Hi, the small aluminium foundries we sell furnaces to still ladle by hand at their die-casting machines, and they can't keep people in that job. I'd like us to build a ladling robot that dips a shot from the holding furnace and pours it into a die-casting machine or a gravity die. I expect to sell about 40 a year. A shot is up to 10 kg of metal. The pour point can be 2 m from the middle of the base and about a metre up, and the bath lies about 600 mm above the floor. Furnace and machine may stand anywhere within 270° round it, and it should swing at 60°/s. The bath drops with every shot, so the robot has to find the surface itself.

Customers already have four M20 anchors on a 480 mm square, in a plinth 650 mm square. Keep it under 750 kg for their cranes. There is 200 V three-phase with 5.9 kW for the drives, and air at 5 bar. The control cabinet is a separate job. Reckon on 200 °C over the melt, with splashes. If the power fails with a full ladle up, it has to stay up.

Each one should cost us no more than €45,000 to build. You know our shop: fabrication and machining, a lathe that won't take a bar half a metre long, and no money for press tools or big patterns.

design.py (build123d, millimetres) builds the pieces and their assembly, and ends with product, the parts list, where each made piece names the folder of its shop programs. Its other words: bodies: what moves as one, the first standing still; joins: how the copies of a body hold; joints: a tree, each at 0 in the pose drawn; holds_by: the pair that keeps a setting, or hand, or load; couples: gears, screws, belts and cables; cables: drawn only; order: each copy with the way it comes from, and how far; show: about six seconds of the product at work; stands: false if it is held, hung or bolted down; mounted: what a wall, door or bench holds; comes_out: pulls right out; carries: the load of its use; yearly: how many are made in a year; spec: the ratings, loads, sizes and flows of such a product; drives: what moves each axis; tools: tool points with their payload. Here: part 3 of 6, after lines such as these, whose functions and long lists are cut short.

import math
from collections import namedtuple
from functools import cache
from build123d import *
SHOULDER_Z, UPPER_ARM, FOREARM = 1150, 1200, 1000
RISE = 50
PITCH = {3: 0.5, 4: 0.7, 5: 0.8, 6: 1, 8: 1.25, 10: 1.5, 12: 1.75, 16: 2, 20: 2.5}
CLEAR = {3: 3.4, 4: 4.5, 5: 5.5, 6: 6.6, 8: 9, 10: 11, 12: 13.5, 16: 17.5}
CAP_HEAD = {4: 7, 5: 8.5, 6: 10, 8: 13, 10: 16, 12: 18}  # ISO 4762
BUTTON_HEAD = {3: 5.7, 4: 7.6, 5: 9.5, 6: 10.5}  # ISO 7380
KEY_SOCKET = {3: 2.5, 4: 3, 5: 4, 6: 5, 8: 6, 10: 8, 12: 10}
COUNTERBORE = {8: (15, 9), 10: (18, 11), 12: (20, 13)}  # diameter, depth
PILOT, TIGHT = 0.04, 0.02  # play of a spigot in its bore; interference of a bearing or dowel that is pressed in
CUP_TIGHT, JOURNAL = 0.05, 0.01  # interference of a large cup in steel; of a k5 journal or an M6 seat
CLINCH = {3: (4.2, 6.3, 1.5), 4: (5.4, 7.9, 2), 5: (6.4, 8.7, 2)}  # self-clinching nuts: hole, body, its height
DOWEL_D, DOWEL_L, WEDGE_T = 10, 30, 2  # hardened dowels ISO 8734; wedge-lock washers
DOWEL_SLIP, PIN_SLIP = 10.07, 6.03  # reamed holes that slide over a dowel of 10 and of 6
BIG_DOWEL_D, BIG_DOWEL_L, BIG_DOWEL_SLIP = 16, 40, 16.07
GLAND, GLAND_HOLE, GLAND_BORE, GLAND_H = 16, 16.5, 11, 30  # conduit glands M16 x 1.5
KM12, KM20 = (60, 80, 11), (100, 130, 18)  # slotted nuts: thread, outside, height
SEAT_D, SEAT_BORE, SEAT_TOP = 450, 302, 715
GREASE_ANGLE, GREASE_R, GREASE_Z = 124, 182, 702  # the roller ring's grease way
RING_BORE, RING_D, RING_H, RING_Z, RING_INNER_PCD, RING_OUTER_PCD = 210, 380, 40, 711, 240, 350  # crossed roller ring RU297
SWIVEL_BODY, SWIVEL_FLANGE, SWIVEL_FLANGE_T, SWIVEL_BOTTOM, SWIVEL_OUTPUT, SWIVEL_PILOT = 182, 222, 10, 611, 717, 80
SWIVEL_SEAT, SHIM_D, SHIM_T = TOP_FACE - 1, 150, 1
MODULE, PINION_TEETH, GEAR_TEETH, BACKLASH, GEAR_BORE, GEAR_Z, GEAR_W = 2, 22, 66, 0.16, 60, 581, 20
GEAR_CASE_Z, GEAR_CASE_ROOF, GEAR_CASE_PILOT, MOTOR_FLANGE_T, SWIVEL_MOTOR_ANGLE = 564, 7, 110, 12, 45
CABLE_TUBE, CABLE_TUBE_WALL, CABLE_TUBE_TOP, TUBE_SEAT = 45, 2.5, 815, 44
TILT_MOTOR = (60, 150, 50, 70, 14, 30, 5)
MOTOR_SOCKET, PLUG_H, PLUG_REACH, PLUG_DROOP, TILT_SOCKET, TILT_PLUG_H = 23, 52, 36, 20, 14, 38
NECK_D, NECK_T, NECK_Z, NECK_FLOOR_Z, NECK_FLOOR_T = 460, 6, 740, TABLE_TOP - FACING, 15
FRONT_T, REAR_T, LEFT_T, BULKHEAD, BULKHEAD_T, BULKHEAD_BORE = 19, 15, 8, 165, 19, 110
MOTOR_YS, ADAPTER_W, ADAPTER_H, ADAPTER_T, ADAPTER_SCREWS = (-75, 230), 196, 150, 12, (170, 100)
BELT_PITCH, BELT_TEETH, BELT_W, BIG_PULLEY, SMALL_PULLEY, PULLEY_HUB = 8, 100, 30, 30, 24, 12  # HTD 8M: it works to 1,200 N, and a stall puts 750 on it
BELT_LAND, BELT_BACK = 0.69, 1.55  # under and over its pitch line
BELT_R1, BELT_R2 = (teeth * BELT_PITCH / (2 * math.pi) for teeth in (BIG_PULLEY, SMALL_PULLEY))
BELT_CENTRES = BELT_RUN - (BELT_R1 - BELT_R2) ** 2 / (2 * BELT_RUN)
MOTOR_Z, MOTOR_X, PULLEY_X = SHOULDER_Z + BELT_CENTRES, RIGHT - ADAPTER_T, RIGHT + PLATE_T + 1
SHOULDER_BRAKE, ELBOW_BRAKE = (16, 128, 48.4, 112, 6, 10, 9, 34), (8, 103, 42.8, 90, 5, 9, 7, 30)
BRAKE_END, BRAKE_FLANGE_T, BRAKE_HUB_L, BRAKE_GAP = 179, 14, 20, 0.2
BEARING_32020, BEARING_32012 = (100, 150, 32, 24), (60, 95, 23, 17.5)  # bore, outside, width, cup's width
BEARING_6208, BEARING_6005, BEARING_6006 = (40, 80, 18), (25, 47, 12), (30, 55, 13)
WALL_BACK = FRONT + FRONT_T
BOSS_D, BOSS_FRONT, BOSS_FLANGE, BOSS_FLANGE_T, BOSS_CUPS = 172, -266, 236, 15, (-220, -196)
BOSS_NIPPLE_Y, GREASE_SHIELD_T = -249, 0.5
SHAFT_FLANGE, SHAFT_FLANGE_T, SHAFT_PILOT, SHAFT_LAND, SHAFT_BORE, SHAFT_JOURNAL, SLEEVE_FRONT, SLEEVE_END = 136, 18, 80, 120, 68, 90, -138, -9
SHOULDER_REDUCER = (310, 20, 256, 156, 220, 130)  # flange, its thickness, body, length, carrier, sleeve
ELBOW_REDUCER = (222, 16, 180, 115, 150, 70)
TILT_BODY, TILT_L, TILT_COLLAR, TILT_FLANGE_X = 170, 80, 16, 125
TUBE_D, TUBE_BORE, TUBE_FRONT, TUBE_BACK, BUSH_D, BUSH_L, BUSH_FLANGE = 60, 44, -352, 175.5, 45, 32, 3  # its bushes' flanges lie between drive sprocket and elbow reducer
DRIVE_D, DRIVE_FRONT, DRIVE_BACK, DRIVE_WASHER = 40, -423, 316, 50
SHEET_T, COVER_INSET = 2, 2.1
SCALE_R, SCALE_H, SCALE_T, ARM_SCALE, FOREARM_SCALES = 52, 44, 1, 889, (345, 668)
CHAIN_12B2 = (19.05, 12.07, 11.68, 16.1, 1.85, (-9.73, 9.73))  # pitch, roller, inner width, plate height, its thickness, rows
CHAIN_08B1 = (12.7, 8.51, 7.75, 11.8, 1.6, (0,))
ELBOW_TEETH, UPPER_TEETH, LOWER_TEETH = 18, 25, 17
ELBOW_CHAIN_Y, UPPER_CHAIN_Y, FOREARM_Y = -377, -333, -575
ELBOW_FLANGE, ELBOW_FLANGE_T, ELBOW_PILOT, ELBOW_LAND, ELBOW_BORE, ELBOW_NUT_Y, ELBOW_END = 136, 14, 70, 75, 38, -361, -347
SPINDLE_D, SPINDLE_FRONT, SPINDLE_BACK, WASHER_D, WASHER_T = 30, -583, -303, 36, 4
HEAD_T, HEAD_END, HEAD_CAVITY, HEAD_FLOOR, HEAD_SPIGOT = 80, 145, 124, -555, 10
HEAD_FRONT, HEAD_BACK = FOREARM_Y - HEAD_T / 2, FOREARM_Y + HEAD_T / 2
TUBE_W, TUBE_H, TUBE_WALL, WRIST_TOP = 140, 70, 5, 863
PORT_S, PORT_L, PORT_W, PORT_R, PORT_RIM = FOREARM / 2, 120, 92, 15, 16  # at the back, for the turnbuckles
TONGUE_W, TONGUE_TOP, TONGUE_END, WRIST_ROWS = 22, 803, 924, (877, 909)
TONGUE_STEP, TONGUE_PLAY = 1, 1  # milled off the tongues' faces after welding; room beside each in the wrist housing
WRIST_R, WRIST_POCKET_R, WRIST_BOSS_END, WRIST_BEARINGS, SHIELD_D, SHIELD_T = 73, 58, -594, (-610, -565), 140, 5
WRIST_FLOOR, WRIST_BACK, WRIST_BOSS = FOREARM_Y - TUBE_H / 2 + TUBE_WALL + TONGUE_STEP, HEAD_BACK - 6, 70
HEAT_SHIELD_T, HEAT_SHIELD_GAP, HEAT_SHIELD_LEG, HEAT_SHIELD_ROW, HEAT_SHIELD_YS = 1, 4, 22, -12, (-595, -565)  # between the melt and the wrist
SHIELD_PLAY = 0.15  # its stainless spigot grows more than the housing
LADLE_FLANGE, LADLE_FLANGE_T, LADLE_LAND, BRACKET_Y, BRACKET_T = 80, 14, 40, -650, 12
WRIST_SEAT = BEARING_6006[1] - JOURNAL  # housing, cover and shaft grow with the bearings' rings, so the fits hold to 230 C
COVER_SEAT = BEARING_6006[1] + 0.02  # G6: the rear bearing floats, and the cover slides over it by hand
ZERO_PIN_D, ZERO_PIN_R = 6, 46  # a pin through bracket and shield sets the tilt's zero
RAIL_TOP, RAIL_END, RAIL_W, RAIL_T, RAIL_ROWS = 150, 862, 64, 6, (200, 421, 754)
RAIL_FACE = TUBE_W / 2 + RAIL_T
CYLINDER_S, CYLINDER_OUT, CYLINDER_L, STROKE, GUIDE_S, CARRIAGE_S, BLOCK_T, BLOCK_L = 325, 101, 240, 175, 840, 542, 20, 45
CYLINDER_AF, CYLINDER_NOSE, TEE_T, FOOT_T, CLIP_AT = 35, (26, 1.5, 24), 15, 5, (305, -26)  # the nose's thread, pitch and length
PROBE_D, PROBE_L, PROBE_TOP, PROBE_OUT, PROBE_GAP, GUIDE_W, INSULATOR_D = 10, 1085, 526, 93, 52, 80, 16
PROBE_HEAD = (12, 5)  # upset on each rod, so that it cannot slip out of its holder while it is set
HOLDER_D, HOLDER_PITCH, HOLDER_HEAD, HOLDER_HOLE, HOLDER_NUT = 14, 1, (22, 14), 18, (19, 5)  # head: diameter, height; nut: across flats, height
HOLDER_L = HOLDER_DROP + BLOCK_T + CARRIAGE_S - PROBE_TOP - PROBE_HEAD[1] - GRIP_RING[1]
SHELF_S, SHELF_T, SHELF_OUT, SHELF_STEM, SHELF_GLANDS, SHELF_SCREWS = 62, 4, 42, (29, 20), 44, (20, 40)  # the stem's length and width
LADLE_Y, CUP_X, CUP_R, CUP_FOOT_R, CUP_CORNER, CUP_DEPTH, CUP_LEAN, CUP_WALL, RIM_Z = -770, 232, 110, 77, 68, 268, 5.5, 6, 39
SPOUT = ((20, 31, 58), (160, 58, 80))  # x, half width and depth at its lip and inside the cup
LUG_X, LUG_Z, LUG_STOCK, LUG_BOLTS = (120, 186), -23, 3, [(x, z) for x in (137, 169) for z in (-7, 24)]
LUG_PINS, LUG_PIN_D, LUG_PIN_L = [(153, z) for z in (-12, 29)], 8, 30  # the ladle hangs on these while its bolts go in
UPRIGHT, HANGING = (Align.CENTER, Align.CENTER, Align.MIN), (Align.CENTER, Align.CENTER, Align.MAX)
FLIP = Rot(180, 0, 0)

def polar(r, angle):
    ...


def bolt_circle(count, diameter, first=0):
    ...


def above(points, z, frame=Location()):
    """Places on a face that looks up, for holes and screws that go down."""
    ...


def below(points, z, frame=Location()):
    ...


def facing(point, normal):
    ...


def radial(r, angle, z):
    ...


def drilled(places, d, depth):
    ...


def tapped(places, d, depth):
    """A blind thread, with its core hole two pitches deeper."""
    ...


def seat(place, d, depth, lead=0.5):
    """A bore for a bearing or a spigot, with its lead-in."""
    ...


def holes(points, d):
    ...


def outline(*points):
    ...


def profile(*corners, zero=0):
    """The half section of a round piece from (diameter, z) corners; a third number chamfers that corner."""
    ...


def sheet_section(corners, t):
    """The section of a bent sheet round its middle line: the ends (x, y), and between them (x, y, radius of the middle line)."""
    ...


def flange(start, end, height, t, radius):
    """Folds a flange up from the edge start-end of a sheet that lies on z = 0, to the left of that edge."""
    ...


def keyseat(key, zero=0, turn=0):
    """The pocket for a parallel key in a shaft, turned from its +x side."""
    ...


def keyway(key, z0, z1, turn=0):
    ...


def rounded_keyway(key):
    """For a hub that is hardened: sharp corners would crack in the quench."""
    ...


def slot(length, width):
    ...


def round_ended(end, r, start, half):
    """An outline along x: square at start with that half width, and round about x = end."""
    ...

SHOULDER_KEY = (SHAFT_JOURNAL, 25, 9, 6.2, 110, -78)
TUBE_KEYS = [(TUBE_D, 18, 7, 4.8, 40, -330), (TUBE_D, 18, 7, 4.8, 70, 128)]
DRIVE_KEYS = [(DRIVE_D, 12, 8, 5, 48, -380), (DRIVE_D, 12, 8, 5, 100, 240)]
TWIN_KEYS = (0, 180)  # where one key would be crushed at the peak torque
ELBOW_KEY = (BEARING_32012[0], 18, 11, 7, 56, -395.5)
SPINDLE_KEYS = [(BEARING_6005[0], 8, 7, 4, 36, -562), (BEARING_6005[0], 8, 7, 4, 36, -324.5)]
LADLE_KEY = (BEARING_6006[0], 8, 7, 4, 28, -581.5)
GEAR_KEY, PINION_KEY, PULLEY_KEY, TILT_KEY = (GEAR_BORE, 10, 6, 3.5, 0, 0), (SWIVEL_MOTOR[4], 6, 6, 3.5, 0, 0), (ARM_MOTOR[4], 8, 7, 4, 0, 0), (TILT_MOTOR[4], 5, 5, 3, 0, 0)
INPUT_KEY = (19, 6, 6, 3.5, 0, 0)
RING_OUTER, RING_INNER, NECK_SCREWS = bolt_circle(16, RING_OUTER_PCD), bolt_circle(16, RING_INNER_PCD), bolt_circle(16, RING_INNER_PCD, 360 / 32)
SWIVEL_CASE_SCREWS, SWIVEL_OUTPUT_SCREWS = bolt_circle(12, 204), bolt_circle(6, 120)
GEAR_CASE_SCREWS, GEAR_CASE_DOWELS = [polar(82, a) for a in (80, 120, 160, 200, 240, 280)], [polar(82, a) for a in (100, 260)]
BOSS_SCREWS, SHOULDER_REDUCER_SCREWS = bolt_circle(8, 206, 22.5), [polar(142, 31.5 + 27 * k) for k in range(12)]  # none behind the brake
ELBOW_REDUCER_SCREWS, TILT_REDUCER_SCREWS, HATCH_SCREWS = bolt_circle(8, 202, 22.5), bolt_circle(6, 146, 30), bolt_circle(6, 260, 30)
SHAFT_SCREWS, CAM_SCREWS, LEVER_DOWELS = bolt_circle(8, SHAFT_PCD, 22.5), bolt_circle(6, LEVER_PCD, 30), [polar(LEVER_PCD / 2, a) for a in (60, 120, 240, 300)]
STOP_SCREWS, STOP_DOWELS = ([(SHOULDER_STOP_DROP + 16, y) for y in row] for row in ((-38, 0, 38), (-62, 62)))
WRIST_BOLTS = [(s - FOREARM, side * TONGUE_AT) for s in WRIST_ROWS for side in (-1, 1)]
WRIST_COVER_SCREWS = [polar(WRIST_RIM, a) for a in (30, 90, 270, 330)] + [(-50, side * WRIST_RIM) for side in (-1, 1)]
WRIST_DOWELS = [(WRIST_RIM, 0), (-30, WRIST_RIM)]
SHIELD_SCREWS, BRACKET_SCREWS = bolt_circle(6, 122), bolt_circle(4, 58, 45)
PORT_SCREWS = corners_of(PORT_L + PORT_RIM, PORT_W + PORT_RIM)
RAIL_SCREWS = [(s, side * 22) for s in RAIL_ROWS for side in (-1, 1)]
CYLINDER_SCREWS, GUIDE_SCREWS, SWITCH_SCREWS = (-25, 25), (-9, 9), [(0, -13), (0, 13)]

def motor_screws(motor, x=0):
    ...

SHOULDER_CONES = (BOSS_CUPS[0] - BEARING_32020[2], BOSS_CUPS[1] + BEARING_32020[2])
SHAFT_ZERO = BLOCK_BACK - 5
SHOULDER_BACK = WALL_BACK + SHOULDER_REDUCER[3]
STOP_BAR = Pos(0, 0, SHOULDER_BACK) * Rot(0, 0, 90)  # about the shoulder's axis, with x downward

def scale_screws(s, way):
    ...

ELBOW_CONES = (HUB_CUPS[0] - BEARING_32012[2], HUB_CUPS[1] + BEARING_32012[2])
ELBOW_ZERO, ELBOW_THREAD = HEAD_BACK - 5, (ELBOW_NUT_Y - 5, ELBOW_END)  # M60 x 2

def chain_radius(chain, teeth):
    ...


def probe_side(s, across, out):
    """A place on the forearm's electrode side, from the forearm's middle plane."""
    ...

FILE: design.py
def make_forearm_tube():
    with BuildPart() as tube:
        with BuildSketch(Plane.YZ.offset(HEAD_END)):
            RectangleRounded(TUBE_W, TUBE_H, 3)
            Rectangle(TUBE_W - 2 * TUBE_WALL, TUBE_H - 2 * TUBE_WALL, mode=Mode.SUBTRACT)
        extrude(amount=WRIST_TOP - HEAD_END)
        drilled([probe_side(s, across, TUBE_W / 2) for s, across in [*RAIL_SCREWS, CLIP_AT]], 5, TUBE_WALL)
        drilled(below([p for s in FOREARM_SCALES for p in scale_screws(s, -1)], -TUBE_H / 2), 3, TUBE_WALL)
        with BuildSketch(Plane((PORT_S, 0, TUBE_H / 2))):
            RectangleRounded(PORT_L, PORT_W, PORT_R)
        extrude(amount=-TUBE_WALL, mode=Mode.SUBTRACT)
        drilled(above(PORT_SCREWS, TUBE_H / 2, Pos(PORT_S, 0)), 5, TUBE_WALL)
    return tube.part


def make_forearm_hatch():
    with BuildPart() as hatch:
        with BuildSketch():
            RectangleRounded(PORT_L + 2 * PORT_RIM, PORT_W + 2 * PORT_RIM, 8)
            holes(PORT_SCREWS, CLEAR[5])
        extrude(amount=SHEET_T)
    return hatch.part


def make_tongue():  # the wrist housing bears only on its stepped face
    h = TUBE_H - 2 * TUBE_WALL - 0.5
    with BuildPart() as tongue:
        Box(TONGUE_END - TONGUE_TOP, TONGUE_W - 0.2, h, align=(Align.MIN, Align.CENTER, Align.MIN))
        with Locations((WRIST_TOP - TONGUE_TOP, 0)):
            Box(TONGUE_END - WRIST_TOP, TONGUE_W, TONGUE_STEP, align=(Align.MIN, Align.CENTER, Align.MIN), mode=Mode.SUBTRACT)
        tapped(below([(s - TONGUE_TOP, 0) for s in WRIST_ROWS], TONGUE_STEP), 10, 26)
    return tongue.part


def wrist_outline():
    return round_ended(0, WRIST_R, WRIST_TOP - FOREARM, WRIST_R)


def heat_shield_screws(half):
    return [facing((HEAT_SHIELD_ROW, side * half, y - HEAD_FRONT), (0, side, 0)) for side in (-1, 1) for y in HEAT_SHIELD_YS]


def make_wrist_housing():
    z, top, half = lambda y: y - HEAD_FRONT, WRIST_TOP - FOREARM, TUBE_W / 2 - TUBE_WALL + TONGUE_PLAY
    with BuildPart() as housing:
        extrude(wrist_outline(), z(WRIST_BACK))
        with BuildSketch(Plane.XY.offset(z(WRIST_FLOOR))):
            with Locations((top / 2, 0)):
                SlotCenterToCenter(-top, 2 * WRIST_POCKET_R)
            with Locations((top, 0)):  # socket for the tongues
                RectangleRounded(2 * (TONGUE_END - WRIST_TOP + 11), 2 * half, 10)
        extrude(amount=HEAD_T, mode=Mode.SUBTRACT)
        Cylinder(WRIST_BOSS / 2, z(WRIST_BOSS_END), align=UPRIGHT)
        seat(FLIP, WRIST_SEAT, z(WRIST_BEARINGS[0]) + BEARING_6006[2])
        drilled([FLIP], BEARING_6006[1] - 5, z(WRIST_BOSS_END))
        drilled(below(WRIST_BOLTS, 0), CLEAR[10], z(WRIST_FLOOR))
        tapped(below(SHIELD_SCREWS, 0), 5, 6.5)
        tapped(heat_shield_screws(WRIST_R), 5, 9)
        tapped(above(WRIST_COVER_SCREWS, z(WRIST_BACK)), 6, 13)
        drilled(above(WRIST_DOWELS, z(WRIST_BACK)), 6 - TIGHT, 14)
    return housing.part


def make_wrist_cover():
    boss, t = WRIST_BACK - WRIST_BEARINGS[1], HEAD_BACK - WRIST_BACK
    with BuildPart() as cover:
        extrude(wrist_outline(), t)
        Cylinder(WRIST_BOSS / 2, boss, align=HANGING)
        seat(Pos(0, 0, -boss) * FLIP, COVER_SEAT, BEARING_6006[2] + 0.5)
        drilled([Pos(0, 0, -boss) * FLIP], 46, boss + t - 4)
        drilled(above(WRIST_COVER_SCREWS, t), CLEAR[6], t)
        drilled(above(WRIST_DOWELS, t), PIN_SLIP, t)
    return cover.part


def make_heat_shield():  # bright sheet, with air between it and the housing
    r = WRIST_R + HEAT_SHIELD_GAP + HEAT_SHIELD_T / 2
    with BuildPart() as shield:
        extrude(sheet_section([(-HEAT_SHIELD_LEG, -r), (r, -r, r), (r, r, r), (-HEAT_SHIELD_LEG, r)], HEAT_SHIELD_T), HEAD_T, dir=(0, 0, 1))
        drilled(heat_shield_screws(r + HEAT_SHIELD_T / 2), CLEAR[5], HEAT_SHIELD_T)
    return shield.part


def make_wrist_shield():
    spigot, deep, packing = WRIST_SEAT - SHIELD_PLAY, WRIST_BEARINGS[0] - HEAD_FRONT + SHIELD_T, LADLE_LAND + 10
    with BuildPart() as shield:
        revolve(profile((LADLE_LAND + 1, 0), (SHIELD_D, 0, 1), (SHIELD_D, SHIELD_T), (spigot, SHIELD_T), (spigot, deep, 0.5), (packing, deep, 0.5), (packing, deep - 6), (LADLE_LAND + 1, deep - 6)), Axis.Z)
        drilled(below(SHIELD_SCREWS, 0), CLEAR[5], SHIELD_T)
        drilled(below([(-ZERO_PIN_R, 0)], 0), ZERO_PIN_D, SHIELD_T)
    return shield.part


LADLE_FACE = BRACKET_Y + BRACKET_T
LADLE_ZERO, LADLE_END = LADLE_FACE - 8, WRIST_BEARINGS[1] + BEARING_6006[2]


def make_ladle_shaft():
    d, back = BEARING_6006[0], LADLE_FACE + LADLE_FLANGE_T
    with BuildPart() as shaft:
        revolve(profile((0, LADLE_ZERO), (d - PILOT, LADLE_ZERO, 1), (d - PILOT, LADLE_FACE), (LADLE_FLANGE, LADLE_FACE, 0.5), (LADLE_FLANGE, back, 0.5), (LADLE_LAND, back),
                        (LADLE_LAND, WRIST_BEARINGS[0], 1.5), (d + JOURNAL, WRIST_BEARINGS[0]), (d + JOURNAL, LADLE_END - 0.5, 1), (0, LADLE_END - 0.5), zero=LADLE_ZERO), Axis.Z)
        for turn in TWIN_KEYS:
            keyseat(LADLE_KEY, LADLE_ZERO, turn)
        drilled(below(BRACKET_SCREWS, LADLE_FACE - LADLE_ZERO), 8, LADLE_FLANGE_T)
        tapped([Pos(0, 0, LADLE_END - 0.5 - LADLE_ZERO)], 8, 18)
    return shaft.part


def make_ladle_bracket():
    hub, end = 52, LUG_X[1] + 4
    with BuildPart() as bracket:
        with BuildSketch():
            Circle(hub)
            add(outline((0, -hub), (LUG_X[0], LUG_Z - 2), (end, LUG_Z - 2), (end, RIM_Z - 2), (end - 22, hub + 4), (0, hub)))
        extrude(amount=BRACKET_T)
        seat(FLIP, BEARING_6006[0], BRACKET_T)
        drilled(below(BRACKET_SCREWS, 0), CLEAR[8], BRACKET_T)
        drilled(below(LUG_BOLTS, 0), CLEAR[10], BRACKET_T)
        drilled(below(LUG_PINS, 0), LUG_PIN_D - TIGHT, BRACKET_T)
        drilled(below([(0, ZERO_PIN_R)], 0), ZERO_PIN_D, BRACKET_T)
    return bracket.part


def ladle_body(wall):
    """Cup and spout, that far inside the ladle's skin; they rise past the rim."""
    top, foot, corner = 20, wall - CUP_DEPTH, CUP_CORNER - wall
    r_top = CUP_R + (CUP_R - CUP_FOOT_R) * top / CUP_DEPTH - wall
    with BuildSketch(Plane.XZ) as section:
        add(outline((0, foot), (CUP_FOOT_R + (CUP_R - CUP_FOOT_R) * wall / CUP_DEPTH - wall, foot), (r_top, top), (0, top)))
        fillet(section.vertices().group_by(Axis.Y)[0].sort_by(Axis.X)[-1], corner)
    with BuildPart() as cup:
        revolve(section.sketch, Axis.Z)
    with BuildPart() as spout:
        for x, half, depth in SPOUT:
            with BuildSketch(Plane((x - (wall > 0 and x == SPOUT[0][0]), 0, RIM_Z + 6), x_dir=(0, 0, 1), z_dir=(1, 0, 0))):
                Ellipse(depth + 6 - wall, half - wall)
        loft()
    return (Pos(CUP_X, 0, RIM_Z) * Rot(0, -CUP_LEAN, 0) * Rot(0, 0, 90) * cup.part).fuse(spout.part)


def ladle_casting():
    """The ladle as cast, with stock on the face of its lug."""
    face = BRACKET_Y - LADLE_Y + LUG_STOCK
    with BuildPart() as ladle:
        add(ladle_body(0))
        split(bisect_by=Plane.XY.offset(RIM_Z + 3), keep=Keep.BOTTOM)
        fillet(ladle.edges().filter_by(GeomType.BSPLINE).sort_by(SortBy.LENGTH)[-1], 4)  # where the spout leaves the cup
        with BuildSketch(Plane.XY.offset(RIM_Z)):
            add(outline((LUG_X[0], 0), (LUG_X[1], 0), (LUG_X[1], face), (LUG_X[0], face)))
        extrude(amount=LUG_Z - RIM_Z, taper=1.2)
        root = [edge for edge in ladle.edges().filter_by(GeomType.LINE, reverse=True) if LUG_X[0] < (edge @ 0.5).X < LUG_X[1] and 10 < (edge @ 0.5).Y < CUP_R and LUG_Z - 0.1 < (edge @ 0.5).Z < RIM_Z - 1]
        fillet([edge for edge in root if (edge @ 0.5).Z < LUG_Z + 0.1 or not LUG_X[0] + 2 < (edge @ 0.5).X < LUG_X[1] - 2], 3)
        add(ladle_body(CUP_WALL), mode=Mode.SUBTRACT)
        split(bisect_by=Plane.XY.offset(RIM_Z), keep=Keep.BOTTOM)
    return ladle.part


def make_ladle():
    with BuildPart() as ladle:
        add(ladle_casting())
        split(bisect_by=Plane.XZ.offset(LADLE_Y - BRACKET_Y))
        tapped([facing((x, BRACKET_Y - LADLE_Y, z), (0, 1, 0)) for x, z in LUG_BOLTS], 10, 19)
        drilled([facing((x, BRACKET_Y - LADLE_Y, z), (0, 1, 0)) for x, z in LUG_PINS], LUG_PIN_D + 0.1, LUG_PIN_L - BRACKET_T + 1)
    return ladle.part


# ---- Electrodes. The blocks stand on the rail: x out from it, y across, z up the forearm

def make_electrode_rail():
    threads = [(s + BLOCK_T / 2, across) for s, pattern in ((CYLINDER_S, CYLINDER_SCREWS), (GUIDE_S, GUIDE_SCREWS)) for across in pattern]
    with BuildPart() as rail:
        with BuildSketch():
            with Locations(((RAIL_TOP + RAIL_END) / 2, 0)):
                RectangleRounded(RAIL_END - RAIL_TOP, RAIL_W, 3)
            holes([*RAIL_SCREWS, CLIP_AT], CLEAR[5])
            holes(threads, 5)
        extrude(amount=RAIL_T)
    return rail.part


def block_face(across, x=BLOCK_L):
    return [facing((x, y, BLOCK_T / 2), (1, 0, 0)) for y in across]


PROBES = [(PROBE_OUT - RAIL_FACE, side * PROBE_GAP / 2) for side in (-1, 1)]
CYLINDER_AT = [(CYLINDER_OUT - RAIL_FACE, 0)]

def make_cylinder_block():
    """A tee, its stem no wider than the cylinder: the electrodes pass on both sides."""
    with BuildPart() as block:
        with BuildSketch(Plane.XY.offset(BLOCK_T - TEE_T)) as tee:
            Rectangle(FOOT_T, RAIL_W, align=(Align.MIN, Align.CENTER))
            Rectangle(BLOCK_L, CYLINDER_AF, align=(Align.MIN, Align.CENTER))
            fillet([v for v in tee.vertices() if abs(v.Y) < RAIL_W / 2 - 1], 2)
        extrude(amount=TEE_T)
        drilled(above(CYLINDER_AT, BLOCK_T), CYLINDER_NOSE[0] + 0.2, TEE_T)  # a nut holds the cylinder's nose, with the ports turned outward
        drilled(block_face(CYLINDER_SCREWS, FOOT_T), CLEAR[5], FOOT_T)
    return block.part


def make_guide_block():
    with BuildPart() as block:
        Box(BLOCK_L, GUIDE_W, BLOCK_T, align=(Align.MIN, Align.CENTER, Align.MIN))
        drilled(above(PROBES, BLOCK_T), INSULATOR_D, BLOCK_T)
        drilled(block_face(GUIDE_SCREWS), CLEAR[5], BLOCK_L)
        drilled(block_face([y for _, y in PROBES]), 6, BLOCK_L - PROBES[0][0])
    return block.part


def make_carriage():
    clear = 5  # passes over the rail's screws
    with BuildPart() as carriage:
        with Locations((clear, 0)):
            Box(BLOCK_L - 2 * clear, GUIDE_W, BLOCK_T, align=(Align.MIN, Align.CENTER, Align.MIN))
        drilled(above(PROBES, BLOCK_T), HOLDER_HOLE, BLOCK_T)
        drilled(above(CYLINDER_AT, BLOCK_T), 10, BLOCK_T)  # M10 x 1.25 for the piston rod
    return carriage.part


HOLDER_SCREW = radial(HOLDER_HEAD[0] / 2, 0, -HOLDER_HEAD[1] / 2)


def make_electrode_holder():  # a nut clamps it in the carriage's insulators, and its knob holds the rod at any height
    bore, (head, height) = PROBE_D + 0.2, HOLDER_HEAD
    with BuildPart() as holder:
        revolve(profile((bore, -height), (head, -height, 0.5), (head, 0), (HOLDER_D, 0), (HOLDER_D, HOLDER_L, 0.6), (bore, HOLDER_L)), Axis.Z)
        drilled([HOLDER_SCREW], 6, head / 2)
    return holder.part


def make_electrode():  # a wearing part, which slips or bends in a collision before the forearm is harmed
    with BuildPart() as rod:
        Cylinder(PROBE_D / 2, PROBE_L, align=HANGING)
        Cylinder(PROBE_HEAD[0] / 2, PROBE_HEAD[1], align=HANGING)
    return rod.part


def make_conduit_shelf():
    """A tee: set high and lifted, the electrodes pass on both sides of its stem, with 10 of air round their heads."""
    half, heel, neck, stem = SHELF_GLANDS / 2 + 18, 2 * SHELF_T, SHELF_STEM[0], SHELF_STEM[1] / 2
    with BuildPart() as shelf:
        with BuildSketch():
            add(outline((heel, -stem), (neck, -stem), (neck, -half), (SHELF_OUT + 15, -half), (SHELF_OUT + 15, half), (neck, half), (neck, stem), (heel, stem)))
            holes([(SHELF_OUT, side * SHELF_GLANDS / 2) for side in (-1, 1)], GLAND_HOLE)
        extrude(amount=SHELF_T)
        flange((heel, stem), (heel, -stem), SHELF_S - SHELF_SCREWS[0] + 10, SHELF_T, SHELF_T)
        drilled([facing((SHELF_T, 0, SHELF_S - s), (1, 0, 0)) for s in SHELF_SCREWS], CLEAR[5], SHELF_T)
    return shelf.part


# ---- Sprockets, whose hubs are the spacers of their shafts

def set_screw_places(d, y):
    return [radial(d / 2, angle, y) for angle in (-60, 60)]


def sprocket_outline(chain, teeth, phase):
    """A roller's seat lies at the angle phase; each flank is the arc that the next roller swings along."""
    pitch, seat_r, r, edges = chain[0], 0.505 * chain[1] + 0.03, chain_radius(chain, teeth), []
    pins = [Vector(*polar(r, phase + 360 * k / teeth)) for k in range(teeth + 2)]
    swing = math.degrees(math.asin(0.4 * chain[1] / (pitch - seat_r)))
    for a, b, c in zip(pins, pins[1:], pins[2:]):
        way = (b - a).normalized()
        rising = [b - way.rotate(Axis.Z, turn) * (pitch - seat_r) for turn in (0, swing / 2, swing)]
        falling = [a + way.rotate(Axis.Z, -turn) * (pitch - seat_r) for turn in (swing, swing / 2, 0)]
        edges += [Edge.make_three_point_arc(*rising), Edge.make_line(rising[2], falling[0]), Edge.make_three_point_arc(*falling),
                  Edge.make_three_point_arc(falling[2], b - b.normalized() * seat_r, b + (c - b).normalized() * seat_r)]
    return Face(Wire(edges))


def tooth_section(chain, teeth):
    """Width of a row, how far each side is relieved from the pitch circle outward, and the diameter that the teeth are milled from."""
    tips = chain_radius(chain, teeth) * math.cos(math.pi / teeth) + 0.4 * chain[1]
    return round(0.93 * chain[2], 1), round(0.13 * chain[0], 1), math.ceil(2 * tips + 0.5)


def sprocket_blank(size):
    """As turned. The rows of teeth are centred on z = 0."""
    (width, relief, outside), pitch_circle = tooth_section(size.chain, size.teeth), round(2 * chain_radius(size.chain, size.teeth))
    front, back, bore = size.hubs[0][1], size.hubs[-1][2], size.key[0] + TIGHT
    with BuildPart() as blank:
        for row in size.chain[5]:
            a, b = row - width / 2, row + width / 2
            revolve(profile((0, a), (pitch_circle, a), (outside, a + relief), (outside, b - relief), (pitch_circle, b), (0, b)), Axis.Z)
        for d, z0, z1 in size.hubs:
            with Locations((0, 0, z0)):
                Cylinder(d / 2, z1 - z0, align=UPRIGHT)
        seat(Pos(0, 0, back), bore, back - front - size.lip)
        seat(Pos(0, 0, front) * FLIP, bore - 2 * size.lip, back - front)
    return blank.part


def make_sprocket(size):
    front, length = Pos(0, 0, size.hubs[0][1]), size.hubs[-1][2] - size.hubs[0][1]
    with BuildPart() as sprocket:
        add(sprocket_blank(size))
        extrude(front * Pos(0, 0, -1) * sprocket_outline(size.chain, size.teeth, size.phase), length + 2, dir=(0, 0, 1), mode=Mode.INTERSECT)
        for turn in size.keys:
            extrude(front * Rot(0, 0, turn) * rounded_keyway(size.key), length, mode=Mode.SUBTRACT)
        if size.screws:
            drilled(size.screws, 6, size.key[0] / 3)
    return sprocket.part


# phase: the angle of a roller's seat from the key; hubs: (diameter, from, to); lip: a step in the bore that stops on the shaft's end
Sprocket = namedtuple("Sprocket", "chain teeth phase key keys hubs screws lip", defaults=((), 0))
DRIVE_SPROCKET = Sprocket(CHAIN_12B2, ELBOW_TEETH, RISE - 90, DRIVE_KEYS[0], TWIN_KEYS,
                          ((56, DRIVE_FRONT + BEARING_6208[2] - ELBOW_CHAIN_Y, -15), (80, -15, TUBE_FRONT - BUSH_FLANGE - 0.5 - ELBOW_CHAIN_Y)), set_screw_places(56, -22))
ELBOW_SPROCKET = Sprocket(CHAIN_12B2, ELBOW_TEETH, RISE - 90, ELBOW_KEY, (0,), ((80, ELBOW_CONES[1] - ELBOW_CHAIN_Y, ELBOW_NUT_Y - ELBOW_CHAIN_Y),))
TUBE_SPROCKET = Sprocket(CHAIN_08B1, UPPER_TEETH, RISE - 90, TUBE_KEYS[0], (0,), ((76, TUBE_FRONT - 2.5 - UPPER_CHAIN_Y, SHAFT_ZERO - 3 - UPPER_CHAIN_Y),), set_screw_places(76, -12), 2.5)
UPPER_SPROCKET = Sprocket(CHAIN_08B1, UPPER_TEETH, RISE - 90, SPINDLE_KEYS[1], TWIN_KEYS, ((38, ELBOW_END - UPPER_CHAIN_Y, -11), (50, -11, SPINDLE_BACK - UPPER_CHAIN_Y)))
LOWER_SPROCKET = Sprocket(CHAIN_08B1, LOWER_TEETH, 180, SPINDLE_KEYS[0], TWIN_KEYS, ((46, SPINDLE_FRONT - FOREARM_Y, 32), (38, 32, ELBOW_ZERO - FOREARM_Y)))
LADLE_SPROCKET = Sprocket(CHAIN_08B1, LOWER_TEETH, 180, LADLE_KEY, TWIN_KEYS, ((44, WRIST_BEARINGS[0] + BEARING_6006[2] - FOREARM_Y, WRIST_BEARINGS[1] - FOREARM_Y),))


# ---- Bought pieces, to their catalogue sizes

def turned(*corners, zero=0):
    with BuildPart() as piece:
        revolve(profile(*corners, zero=zero), Axis.Z)
    return piece.part


def hexagon(across_flats, z, height, mode=Mode.ADD):
    corners = [polar(across_flats / math.sqrt(3), 60 * k) for k in range(6)]
    extrude(Pos(0, 0, z) * outline(*corners), height, dir=(0, 0, 1), mode=mode)


def thread(male, d, pitch, place, length):
    """A thread that runs down from a place."""
    start, end = place.position, (place * Pos(0, 0, -length)).position
    return {"male": male, "d": d, "pitch": pitch, "from": [round(v, 3) for v in start], "to": [round(v, 3) for v in end]}


def tapped_holes(places, d, depth):
    return [thread(False, d, PITCH[d], place, depth) for place in places]


@cache
def make_screw(standard, d, length):
    head = {"ISO4762": d, "ISO7380": 0.55 * d, "ISO4017": 0.64 * d, "ISO4026": 0}[standard]
    with BuildPart() as screw:
        revolve(profile((0, -length), (d, -length, min(0.6, d / 8)), (d, 0), (0, 0)), Axis.Z)
        if standard == "ISO4762":
            revolve(profile((0, 0), (CAP_HEAD[d], 0), (CAP_HEAD[d], head, 0.09 * d), (0, head)), Axis.Z)
            hexagon(KEY_SOCKET[d], 0.45 * head, head, Mode.SUBTRACT)
        elif standard == "ISO7380":
            revolve(profile((0, 0), (BUTTON_HEAD[d], 0), (BUTTON_HEAD[d], 0.15 * head), (0.9 * BUTTON_HEAD[d], 0.4 * head), (0.8 * d, head), (0, head)), Axis.Z)
            hexagon(round(1.3 * d - 0.1) / 2, 0.4 * head, head, Mode.SUBTRACT)
        elif standard == "ISO4017":
            hexagon(1.6 * d, 0, head)
        else:
            hexagon(d / 2, -min(d, length) / 2, d, Mode.SUBTRACT)
    return screw.part


@cache
def make_nut(d, across_flats, height):
    with BuildPart() as nut:
        hexagon(across_flats, 0, height)
        drilled([Pos(0, 0, height)], d, height)
    return nut.part


@cache
def make_ring(bore, outside, height):
    return turned((bore, 0), (outside, 0), (outside, height), (bore, height))


@cache
def make_clinch_nut(d):
    shank, body, height = CLINCH[d]
    return turned((d, -0.9), (shank, -0.9), (shank, 0), (body, 0), (body, height), (d, height))


@cache
def make_dowel(d, length):
    return turned((0, 0), (d, 0, d / 10), (d, length, d / 10), (0, length))


@cache
def make_slotted_nut(d, outside, height):
    with BuildPart() as nut:
        revolve(profile((d, 0), (outside - 8, 0), (outside, 4), (outside, height, 0.5), (d, height)), Axis.Z)
        with PolarLocations(outside / 2, 4, 45):
            Box(7, 8, 3 * height, mode=Mode.SUBTRACT)
    return nut.part


@cache
def make_key(key):
    with BuildPart() as piece:
        extrude(slot(key[4], key[1]), key[2])
    return piece.part


def on_shaft(frame, key):
    return frame * Plane((key[0] / 2 - key[3], 0, key[5]), x_dir=(0, 0, 1), z_dir=(1, 0, 0)).location


def fitted_key(key, length, middle):
    """The key that a bought shaft comes with."""
    extrude(Plane(on_shaft(Location(), (*key[:5], middle))) * slot(length, key[1]), key[2])


@cache
def make_ball_bearing_inner(size):
    """The row of balls is drawn as a ridge on this ring."""
    d, outside, b = size
    land, ridge = d + round(0.32 * (outside - d)), d + 0.76 * (outside - d)
    return turned((d, 0, 0.5), (land, 0), (land, 0.22 * b), (ridge, 0.35 * b), (ridge, 0.65 * b), (land, 0.78 * b), (land, b), (d, b, 0.5))


@cache
def make_ball_bearing_outer(size):
    """With its two seals or shields, which lie below its faces."""
    d, outside, b = size
    lip, race, rim = d + round(0.32 * (outside - d)) + 0.6, d + 0.76 * (outside - d) + 0.06, d + 0.8 * (outside - d)
    return turned((lip, 0.5), (rim, 0.5), (rim, 0), (outside, 0, 0.5), (outside, b, 0.5), (rim, b), (rim, b - 0.5), (lip, b - 0.5),
                  (lip, 0.78 * b + 0.03), (race, 0.65 * b + 0.03), (race, 0.35 * b - 0.03), (lip, 0.22 * b - 0.03))


def raceway(size, z):
    return size[0] + (0.7 + 0.2 * z / size[3]) * (size[1] - size[0])


@cache
def make_taper_cup(size):
    return turned((raceway(size, 0), 0), (size[1], 0, 1), (size[1], size[3], 0.3), (raceway(size, size[3]), size[3]))


@cache
def make_taper_cone(size):
    """The rollers and their cage are drawn as one band on the cone."""
    d, outside, t, c = size
    rib, toe = d + 0.48 * (outside - d), d + 0.3 * (outside - d)
    return turned((d, 0.5), (toe, 0.5), (toe, 2), (raceway(size, 2) - 0.06, 2), (raceway(size, c) - 0.06, c), (rib, t - 3), (rib, t), (d, t, 1))


def roller_track(side):
    middle, half = (RING_BORE + RING_D) / 2, 11
    return [(middle + 0.5 * side, RING_H / 2 - half), (middle + 2 * half + 0.05 * side, RING_H / 2), (middle + 0.5 * side, RING_H / 2 + half)]


def make_roller_ring_outer():
    track = roller_track(1)
    with BuildPart() as ring:
        revolve(profile((RING_D, RING_H, 2), (RING_D, 0, 1), (track[0][0], 0), *track, (track[0][0], RING_H)), Axis.Z)
        drilled(above(RING_OUTER, RING_H), 14, RING_H)
        drilled(above(RING_OUTER, RING_H), *COUNTERBORE[12])
        drilled(below([polar(GREASE_R, GREASE_ANGLE)], 0), 3, RING_H / 2 + 2)  # grease way, on into the raceway
        drilled([radial(GREASE_R, GREASE_ANGLE, RING_H / 2)], 2.5, GREASE_R - RING_BORE / 4 - RING_D / 4)
    return ring.part


def make_roller_ring_inner():
    track = roller_track(-1)
    with BuildPart() as ring:
        revolve(profile((RING_BORE, RING_H, 2), (RING_BORE, 0, 2), (track[0][0], 0), *track, (track[0][0], RING_H)), Axis.Z)
        drilled(above(RING_INNER, RING_H), 12, RING_H)
    return ring.part


def make_v_ring():
    h = NECK_FLOOR_Z - SEAT_TOP + 3  # free: the neck's floor presses the lip down
    return turned((RING_D - 8, 0), (RING_D + 44, 0), (RING_D + 44, 27), (RING_D + 14, 31), (RING_D + 52, h - 2), (RING_D + 52, h), (RING_D + 46, h), (RING_D - 8, 33))


def make_lip_seal(d, outside, b):
    return turned((d + 3, 0), (outside, 0, 0.3), (outside, b, 0.5), (outside - 5, b), (outside - 5, 2), (d + 7, 2), (d + 7, b - 2), (d + 2, b - 2), (d - 1, b - 4), (d + 3, b - 7))


def make_grease_shield():
    """Clamped behind the rear cone; its rim runs on the housing."""
    d, rim, t, drop = BEARING_32020[0] + 0.2, BEARING_32020[1] + 8, GREASE_SHIELD_T, WALL_BACK + BOSS_FLANGE_T - SHOULDER_CONES[1] + 0.1
    return turned((d, 0), (rim - 2 * t, 0), (rim - 2 * t, drop), (rim, drop), (rim, t), (d, t))


# Reducers: the cycloid discs, cranks and bevel pairs are sealed in and not drawn
SWIVEL_TAPS = below(GEAR_CASE_SCREWS, 0, Rot(0, 0, SWIVEL_MOTOR_ANGLE))
SWIVEL_CARRIER, SWIVEL_CRANK, SWIVEL_HOLLOW = (160, 640, 690), (100, 618, 632), CABLE_TUBE + 3  # diameter, from, to


def make_swivel_reducer_case():
    body, pilot, top, (carrier, z0, z1), (crank, c0, c1) = SWIVEL_BODY - PILOT, GEAR_CASE_PILOT - PILOT, SWIVEL_SEAT + SWIVEL_FLANGE_T, SWIVEL_CARRIER, SWIVEL_CRANK
    with BuildPart() as case:
        revolve(profile((70.1, SWIVEL_BOTTOM - 5), (pilot, SWIVEL_BOTTOM - 5, 1), (pilot, SWIVEL_BOTTOM), (body, SWIVEL_BOTTOM, 1), (body, SWIVEL_SEAT), (SWIVEL_FLANGE, SWIVEL_SEAT), (SWIVEL_FLANGE, top, 1),
                        (150.1, top), (150.1, z1 + 0.05), (carrier + 0.1, z1 + 0.05), (carrier + 0.1, z0 - 0.05), (70.1, z0 - 0.05),
                        (70.1, c1 + 0.05), (crank + 0.1, c1 + 0.05), (crank + 0.1, c0 - 0.05), (70.1, c0 - 0.05), zero=SWIVEL_BOTTOM), Axis.Z)
        drilled(above(SWIVEL_CASE_SCREWS, top - SWIVEL_BOTTOM), CLEAR[8], SWIVEL_FLANGE_T)
        tapped(SWIVEL_TAPS, 6, 14)
    return case.part


def make_swivel_reducer_output():
    (carrier, z0, z1), pilot = SWIVEL_CARRIER, SWIVEL_PILOT - PILOT
    with BuildPart() as output:
        revolve(profile((GEAR_BORE + 0.1, z0), (carrier, z0), (carrier, z1), (150, z1), (150, SWIVEL_OUTPUT, 1), (pilot, SWIVEL_OUTPUT), (pilot, SWIVEL_OUTPUT + 6, 1),
                        (GEAR_BORE + 0.1, SWIVEL_OUTPUT + 6), zero=SWIVEL_OUTPUT), Axis.Z)
        tapped(above(SWIVEL_OUTPUT_SCREWS, 0), 10, 18)
    return output.part


def make_swivel_reducer_input():
    (crank, c0, c1), foot, collar = SWIVEL_CRANK, GEAR_Z - KM12[2] - 2, SWIVEL_CARRIER[1] - 1
    with BuildPart() as sleeve:
        revolve(profile((SWIVEL_HOLLOW, foot), (GEAR_BORE, foot, 1), (GEAR_BORE, GEAR_Z + GEAR_W), (70, GEAR_Z + GEAR_W), (70, c0), (crank, c0), (crank, c1), (70, c1), (70, collar),
                        (GEAR_BORE, collar), (GEAR_BORE, SWIVEL_CARRIER[2]), (SWIVEL_HOLLOW, SWIVEL_CARRIER[2]), zero=GEAR_Z), Axis.Z)
        fitted_key(GEAR_KEY, GEAR_W - 2, GEAR_W / 2)
    return sleeve.part


INPUT_BOSS, INPUT_END, INPUT_COLLAR = 52, PULLEY_X + 57, (36, 114, 126)


def input_line(y):
    """z along a right-angle reducer's input shaft, x along its output axis."""
    return Plane((0, 0, y), x_dir=(0, 0, 1), z_dir=(1, 0, 0))


def brake_face(brake):
    return BRAKE_END - brake[2]


def brake_screws(brake):
    return bolt_circle(3, brake[3], 90)


def brake_taps(y, brake):
    """Places, thread and depth."""
    return above(brake_screws(brake), brake_face(brake), input_line(y).location), brake[4], BRAKE_FLANGE_T


def input_boss(y, carrier, brake):
    """With the flange that takes the brake."""
    (d, z0, z1), face = INPUT_COLLAR, brake_face(brake)
    with Locations(input_line(y).offset(face)):
        Cylinder(INPUT_BOSS / 2, face - carrier / 2 - 1, align=HANGING)
        Cylinder(brake[1] / 2, BRAKE_FLANGE_T, align=HANGING)
    drilled([input_line(y).offset(face).location], INPUT_KEY[0] + 0.1, face - carrier / 2 + 2)
    drilled([input_line(y).offset(z1 + 0.05).location], d + 0.1, z1 - z0 + 0.1)
    tapped(*brake_taps(y, brake))


def make_reducer_input(carrier, brake):
    (collar, z0, z1), d = INPUT_COLLAR, INPUT_KEY[0]
    with BuildPart() as shaft:
        revolve(profile((0, carrier / 2 + 0.1), (d, carrier / 2 + 0.1), (d, z0), (collar, z0), (collar, z1), (d, z1), (d, INPUT_END, 1), (0, INPUT_END)), Axis.Z)
        fitted_key(INPUT_KEY, BRAKE_HUB_L - 2, brake_face(brake) + BRAKE_HUB_L / 2)
        fitted_key(INPUT_KEY, 36, INPUT_END - 21)
    return shaft.part


def make_brake_body(brake):
    """Magnet and armature are drawn as one, released."""
    _, d, length, _, screw, sleeve, disc_t, hub = brake
    room = disc_t + BRAKE_GAP
    with BuildPart() as body:
        revolve(profile((hub + 1, room), (d, room), (d, length, 1), (hub + 1, length)), Axis.Z)
        with Locations(*brake_screws(brake)):
            Cylinder(sleeve / 2, room, align=UPRIGHT)
        drilled(above(brake_screws(brake), length), screw + 0.4, length)
    return body.part


def make_brake_rotor(brake):
    _, _, _, circle, _, sleeve, t, hub = brake
    disc, bore = circle - sleeve - 2, INPUT_KEY[0]
    with BuildPart() as rotor:
        revolve(profile((bore, 0, 0.5), (disc, 0), (disc, t), (hub, t), (hub, BRAKE_HUB_L), (bore, BRAKE_HUB_L)), Axis.Z)
        keyway(INPUT_KEY, 0, BRAKE_HUB_L)
    return rotor.part


def carrier_room(carrier, sleeve, y0, y1):
    return [(sleeve + 0.1, y1 + 0.05), (carrier + 0.1, y1 + 0.05), (carrier + 0.1, y0 - 0.05), (sleeve + 0.1, y0 - 0.05)]


def hollow_output(bore, sleeve, carrier, ends, band, key, turns=(0,)):
    revolve(profile((bore, ends[0], 0.5), (sleeve, ends[0]), (sleeve, band[0]), (carrier, band[0]), (carrier, band[1]), (sleeve, band[1]), (sleeve, ends[1], 0.5), (bore, ends[1], 0.5)), Axis.Z)
    for turn in turns:
        keyway(key, *ends, turn)


SHOULDER_BAND = (SLEEVE_FRONT + 10, SHOULDER_BACK - 30)
STOP_TAPS, CAM_TAPS = above(STOP_SCREWS, 0, STOP_BAR), above(CAM_SCREWS, SLEEVE_END)


def make_shoulder_reducer_case():
    rim, rim_t, body, _, carrier, sleeve = SHOULDER_REDUCER
    with BuildPart() as case:
        revolve(profile((BOSS_FLANGE, WALL_BACK, 0.5), (rim, WALL_BACK), (rim, WALL_BACK + rim_t, 1), (body, WALL_BACK + rim_t), (body, SHOULDER_BACK, 2), (sleeve + 0.1, SHOULDER_BACK),
                        *carrier_room(carrier, sleeve, *SHOULDER_BAND), (sleeve + 0.1, SLEEVE_FRONT), (BOSS_FLANGE, SLEEVE_FRONT)), Axis.Z)
        input_boss(MOTOR_YS[0], carrier, SHOULDER_BRAKE)
        drilled(above(SHOULDER_REDUCER_SCREWS, WALL_BACK + rim_t), CLEAR[10], rim_t)
        tapped(STOP_TAPS, 12, 23)
        drilled(above(STOP_DOWELS, 0, STOP_BAR), BIG_DOWEL_D - TIGHT, BIG_DOWEL_L / 2)
    return case.part


def make_shoulder_reducer_output():
    with BuildPart() as output:
        hollow_output(SHAFT_JOURNAL, SHOULDER_REDUCER[5], SHOULDER_REDUCER[4], (SLEEVE_FRONT, SLEEVE_END), SHOULDER_BAND, SHOULDER_KEY, TWIN_KEYS)
        tapped(CAM_TAPS, 10, 25)
        drilled(above(LEVER_DOWELS, SLEEVE_END), DOWEL_D - TIGHT, DOWEL_L / 2)
    return output.part


ELBOW_FACE = BULKHEAD + BULKHEAD_T
ELBOW_BACK = ELBOW_FACE + ELBOW_REDUCER[3]
ELBOW_BAND, ELBOW_COLLAR = (ELBOW_FACE + 15, ELBOW_BACK - 10), set_screw_places(ELBOW_REDUCER[5], (ELBOW_BACK + DRIVE_BACK) / 2)


def make_elbow_reducer_case():
    rim, rim_t, body, _, carrier, sleeve = ELBOW_REDUCER
    with BuildPart() as case:
        revolve(profile((sleeve + 0.1, ELBOW_FACE - 5), (BULKHEAD_BORE - PILOT, ELBOW_FACE - 5, 1), (BULKHEAD_BORE - PILOT, ELBOW_FACE), (rim, ELBOW_FACE), (rim, ELBOW_FACE + rim_t, 1),
                        (body, ELBOW_FACE + rim_t), (body, ELBOW_BACK, 2), (sleeve + 0.1, ELBOW_BACK), *carrier_room(carrier, sleeve, *ELBOW_BAND)), Axis.Z)
        input_boss(MOTOR_YS[1], carrier, ELBOW_BRAKE)
        drilled(above(ELBOW_REDUCER_SCREWS, ELBOW_FACE + rim_t), CLEAR[8], rim_t)
    return case.part


def make_elbow_reducer_output():
    with BuildPart() as output:
        hollow_output(DRIVE_D + TIGHT, ELBOW_REDUCER[5], ELBOW_REDUCER[4], (ELBOW_FACE - 5, DRIVE_BACK), ELBOW_BAND, DRIVE_KEYS[1])
        drilled(ELBOW_COLLAR, 8, ELBOW_REDUCER[5] / 2 - 10)
    return output.part


TILT_FRONT, TILT_Y, TILT_CARRIER, TILT_SLEEVE = BULKHEAD - TILT_L, BULKHEAD - TILT_L / 2, 126, 84
TILT_BAND, TILT_COLLAR_SCREWS = (TILT_FRONT + 8, BULKHEAD - 8), set_screw_places(TILT_SLEEVE, TILT_FRONT - TILT_COLLAR / 2)
TILT_INPUT = Plane((-TILT_FLANGE_X, 0, TILT_Y), x_dir=(0, 0, 1), z_dir=(1, 0, 0)).location  # the motor's flange, z toward the gears
TILT_REACH = TILT_FLANGE_X - TILT_CARRIER / 2 - 0.1
TILT_TAPS = above(TILT_REDUCER_SCREWS, BULKHEAD)


def make_tilt_reducer_case():
    with BuildPart() as case:
        revolve(profile((TILT_SLEEVE + 0.1, TILT_FRONT), (TILT_BODY, TILT_FRONT, 2), (TILT_BODY, BULKHEAD), (BULKHEAD_BORE - PILOT, BULKHEAD), (BULKHEAD_BORE - PILOT, BULKHEAD + 5, 1),
                        (TILT_SLEEVE + 0.1, BULKHEAD + 5), *carrier_room(TILT_CARRIER, TILT_SLEEVE, *TILT_BAND)), Axis.Z)
        with Locations(TILT_INPUT):
            Box(TILT_MOTOR[0] + 4, TILT_MOTOR[0] + 4, TILT_REACH - 8, align=UPRIGHT)
        drilled([TILT_INPUT * FLIP], TILT_MOTOR[2], 4)
        drilled([TILT_INPUT * FLIP], 28.1, TILT_REACH + 3)
        drilled([TILT_INPUT * Pos(0, 0, 33.95) * FLIP], 38.1, 12.1)
        tapped(below(motor_screws(TILT_MOTOR), 0, TILT_INPUT), 5, 12)
        tapped(TILT_TAPS, 8, 18)
    return case.part


def make_tilt_reducer_output():
    with BuildPart() as output:
        hollow_output(TUBE_D, TILT_SLEEVE, TILT_CARRIER, (TILT_FRONT - TILT_COLLAR, BULKHEAD + 5), TILT_BAND, TUBE_KEYS[1])
        drilled(TILT_COLLAR_SCREWS, 8, TILT_SLEEVE / 2 - 20)
    return output.part


def make_tilt_reducer_input():
    d, deep = TILT_MOTOR[4], TILT_MOTOR[5] + 1
    with BuildPart() as sleeve:
        revolve(profile((d, 4, 0.5), (28, 4), (28, 34), (38, 34), (38, 46), (28, 46), (28, TILT_REACH), (0, TILT_REACH), (0, deep), (d, deep)), Axis.Z)
        keyway(TILT_KEY, 4, deep)
    return sleeve.part


# Servo motors: the flange's face is z = 0 and the sockets stand on +y

def motor_stations(motor):
    """Where flange, stator, brake and encoder end."""
    return -round(motor[0] / 10), -round(0.6 * motor[1]), -round(0.85 * motor[1]), -motor[1]


def motor_body(motor, z0, z1):
    corners = [polar(motor[0] / 2 / math.cos(math.pi / 8), 22.5 + 45 * k) for k in range(8)]
    extrude(Pos(0, 0, z0) * outline(*corners), z1 - z0, dir=(0, 0, 1))


def motor_socket(motor, part):
    """The top of the socket on the brake (2) or on the encoder (3)."""
    stations = motor_stations(motor)
    return Plane((0, motor[0] / 2 + round(motor[0] / 5), round((stations[part - 1] + stations[part]) / 2)), x_dir=(0, 0, -1), z_dir=(0, 1, 0)).location


def socket_boss(motor, part):
    tall, d = round(motor[0] / 5), MOTOR_SOCKET if motor[0] > 100 else TILT_SOCKET
    with Locations(motor_socket(motor, part)):
        Cylinder(d / 2, tall, align=HANGING)
        with Locations((0, 0, -tall - 1)):
            Box(d + 5, d + 5, tall / 3, align=UPRIGHT)


def rotor_profile(motor, gap=0):
    """Shaft, magnet drum, brake disc and code disc."""
    size, d, (flange_end, stator_end, brake_end, end) = motor[0], motor[4], motor_stations(motor)
    corners = []
    for outside, z1, z0 in ((0.55 * size, 2.5 * flange_end, stator_end - flange_end), (0.7 * size, stator_end + flange_end, stator_end + 1.5 * flange_end), (0.5 * size, brake_end - 4, brake_end - 6)):
        corners += [(d + 2 * gap, z1 + gap), (outside + 6 * gap, z1 + gap), (outside + 6 * gap, z0 - gap), (d + 2 * gap, z0 - gap)]
    return [(0, motor[5]), (d + 2 * gap, motor[5], 0.5), *corners, (d + 2 * gap, brake_end - 9 - gap), (0, brake_end - 9 - gap)]


@cache
def make_motor_stator(motor):
    flange_end, stator_end, _, _ = motor_stations(motor)
    with BuildPart() as stator:
        with BuildSketch():
            RectangleRounded(motor[0], motor[0], motor[0] / 8)
            holes(motor_screws(motor), CLEAR[motor[6]])
        extrude(amount=flange_end)
        Cylinder(motor[2] / 2 - PILOT / 2, 3, align=UPRIGHT)
        motor_body(motor, stator_end, flange_end)
        revolve(profile(*rotor_profile(motor, 0.05)), Axis.Z, mode=Mode.SUBTRACT)
    return stator.part


@cache
def make_motor_rotor(motor, key):
    with BuildPart() as rotor:
        revolve(profile(*rotor_profile(motor)), Axis.Z)
        fitted_key(key, round(0.7 * motor[5]), round(0.58 * motor[5]))
    return rotor.part


@cache
def make_motor_brake(motor):
    _, stator_end, brake_end, _ = motor_stations(motor)
    with BuildPart() as brake:
        motor_body(motor, brake_end, stator_end)
        socket_boss(motor, 2)
        revolve(profile(*rotor_profile(motor, 0.05)), Axis.Z, mode=Mode.SUBTRACT)
    return brake.part


@cache
def make_motor_encoder(motor):
    _, _, brake_end, end = motor_stations(motor)
    with BuildPart() as encoder:
        motor_body(motor, end, brake_end)
        chamfer(encoder.faces().sort_by(Axis.Z)[0].edges(), motor[0] / 20)
        socket_boss(motor, 3)
        revolve(profile(*rotor_profile(motor, 0.05)), Axis.Z, mode=Mode.SUBTRACT)
    return encoder.part


PLUG_OUTLET = Pos(0, 0, PLUG_H) * Rot(0, 90 + PLUG_DROOP, 0) * Pos(0, 0, PLUG_REACH)


@cache
def make_motor_plug():
    with BuildPart() as plug:
        revolve(profile((MOTOR_SOCKET, -14), (34, -14, 1), (34, 12, 2), (30, 12), (30, PLUG_H + 16), (0, PLUG_H + 16), (0, 0), (MOTOR_SOCKET, 0)), Axis.Z)
        fillet(plug.faces().sort_by(Axis.Z)[-1].edges(), 11)
        with Locations(PLUG_OUTLET):
            Cylinder(12, PLUG_REACH - 4, align=HANGING)
        extrude(Plane(PLUG_OUTLET) * outline(*bolt_circle(6, 31)), -10)
    return plug.part


@cache
def make_tilt_plug():
    return turned((TILT_SOCKET, -7), (20, -7, 0.5), (20, 20), (16, 24), (16, TILT_PLUG_H, 1), (0, TILT_PLUG_H), (0, 0), (TILT_SOCKET, 0))


# Belts and chains: the first wheel turns about the origin, the second about +x

BELT_LEAN = math.asin((BELT_R1 - BELT_R2) / BELT_CENTRES)
BELT_SPAN = BELT_CENTRES * math.cos(BELT_LEAN)
BELT_TOOTH = [(-2.9, 0), (-2.2, 2), (-1, 3.2), (1, 3.2), (2.2, 2), (2.9, 0)]  # along the belt, depth under its land
PULLEY_FACE, PULLEY_HUB_D, PULLEY_RIM = BELT_W + 2, 44, 1.5
PULLEY_TEETH_X = PULLEY_X + PULLEY_HUB + PULLEY_RIM
MOTOR_PULLEY_SCREWS, REDUCER_PULLEY_SCREWS = (set_screw_places(PULLEY_HUB_D, z + PULLEY_HUB / 2) for z in (0, PULLEY_FACE))


def belt_point(s, h):
    """s along the belt from where it leaves the big pulley, and h outside its pitch line."""
    a, wrap = BELT_LEAN, BELT_R2 * (math.pi - 2 * BELT_LEAN)
    if s < BELT_SPAN:
        return (BELT_R1 + h) * math.sin(a) + s * math.cos(a), (BELT_R1 + h) * math.cos(a) - s * math.sin(a)
    if s < BELT_SPAN + wrap:
        x, y = polar(BELT_R2 + h, 90 - math.degrees(a + (s - BELT_SPAN) / BELT_R2))
        return BELT_CENTRES + x, y
    if s < 2 * BELT_SPAN + wrap:
        x, y = belt_point(2 * BELT_SPAN + wrap - s - 1e-9, h)
        return x, -y
    return polar(BELT_R1 + h, math.degrees(a - (s - 2 * BELT_SPAN - wrap) / BELT_R1) - 90)


@cache
def make_belt():
    a, b = belt_point(0, BELT_BACK), belt_point(BELT_SPAN, BELT_BACK)
    back = Wire([Edge.make_line(a, b), Edge.make_three_point_arc(b, (BELT_CENTRES + BELT_R2 + BELT_BACK, 0), (b[0], -b[1])),
                 Edge.make_line((b[0], -b[1]), (a[0], -a[1])), Edge.make_three_point_arc((a[0], -a[1]), (-BELT_R1 - BELT_BACK, 0), a)])
    teeth = [belt_point((k + 0.5) * BELT_PITCH + u, -BELT_LAND - depth) for k in range(BELT_TEETH) for u, depth in BELT_TOOTH]
    with BuildPart() as belt:
        extrude(Face(back, [Wire.make_polygon([(x, y, 0) for x, y in teeth])]), BELT_W, dir=(0, 0, 1))
    return belt.part


def pulley_outline(teeth, start):
    """start: how far along the belt it first lies on this pulley."""
    r = teeth * BELT_PITCH / (2 * math.pi)
    first = 90 - math.degrees(BELT_LEAN + (BELT_PITCH / 2 - start) / r)
    return outline(*[polar(r - BELT_LAND - 0.04 - 1.1 * depth, first + math.degrees((k * BELT_PITCH + 1.1 * u) / r)) for k in range(teeth) for u, depth in BELT_TOOTH])
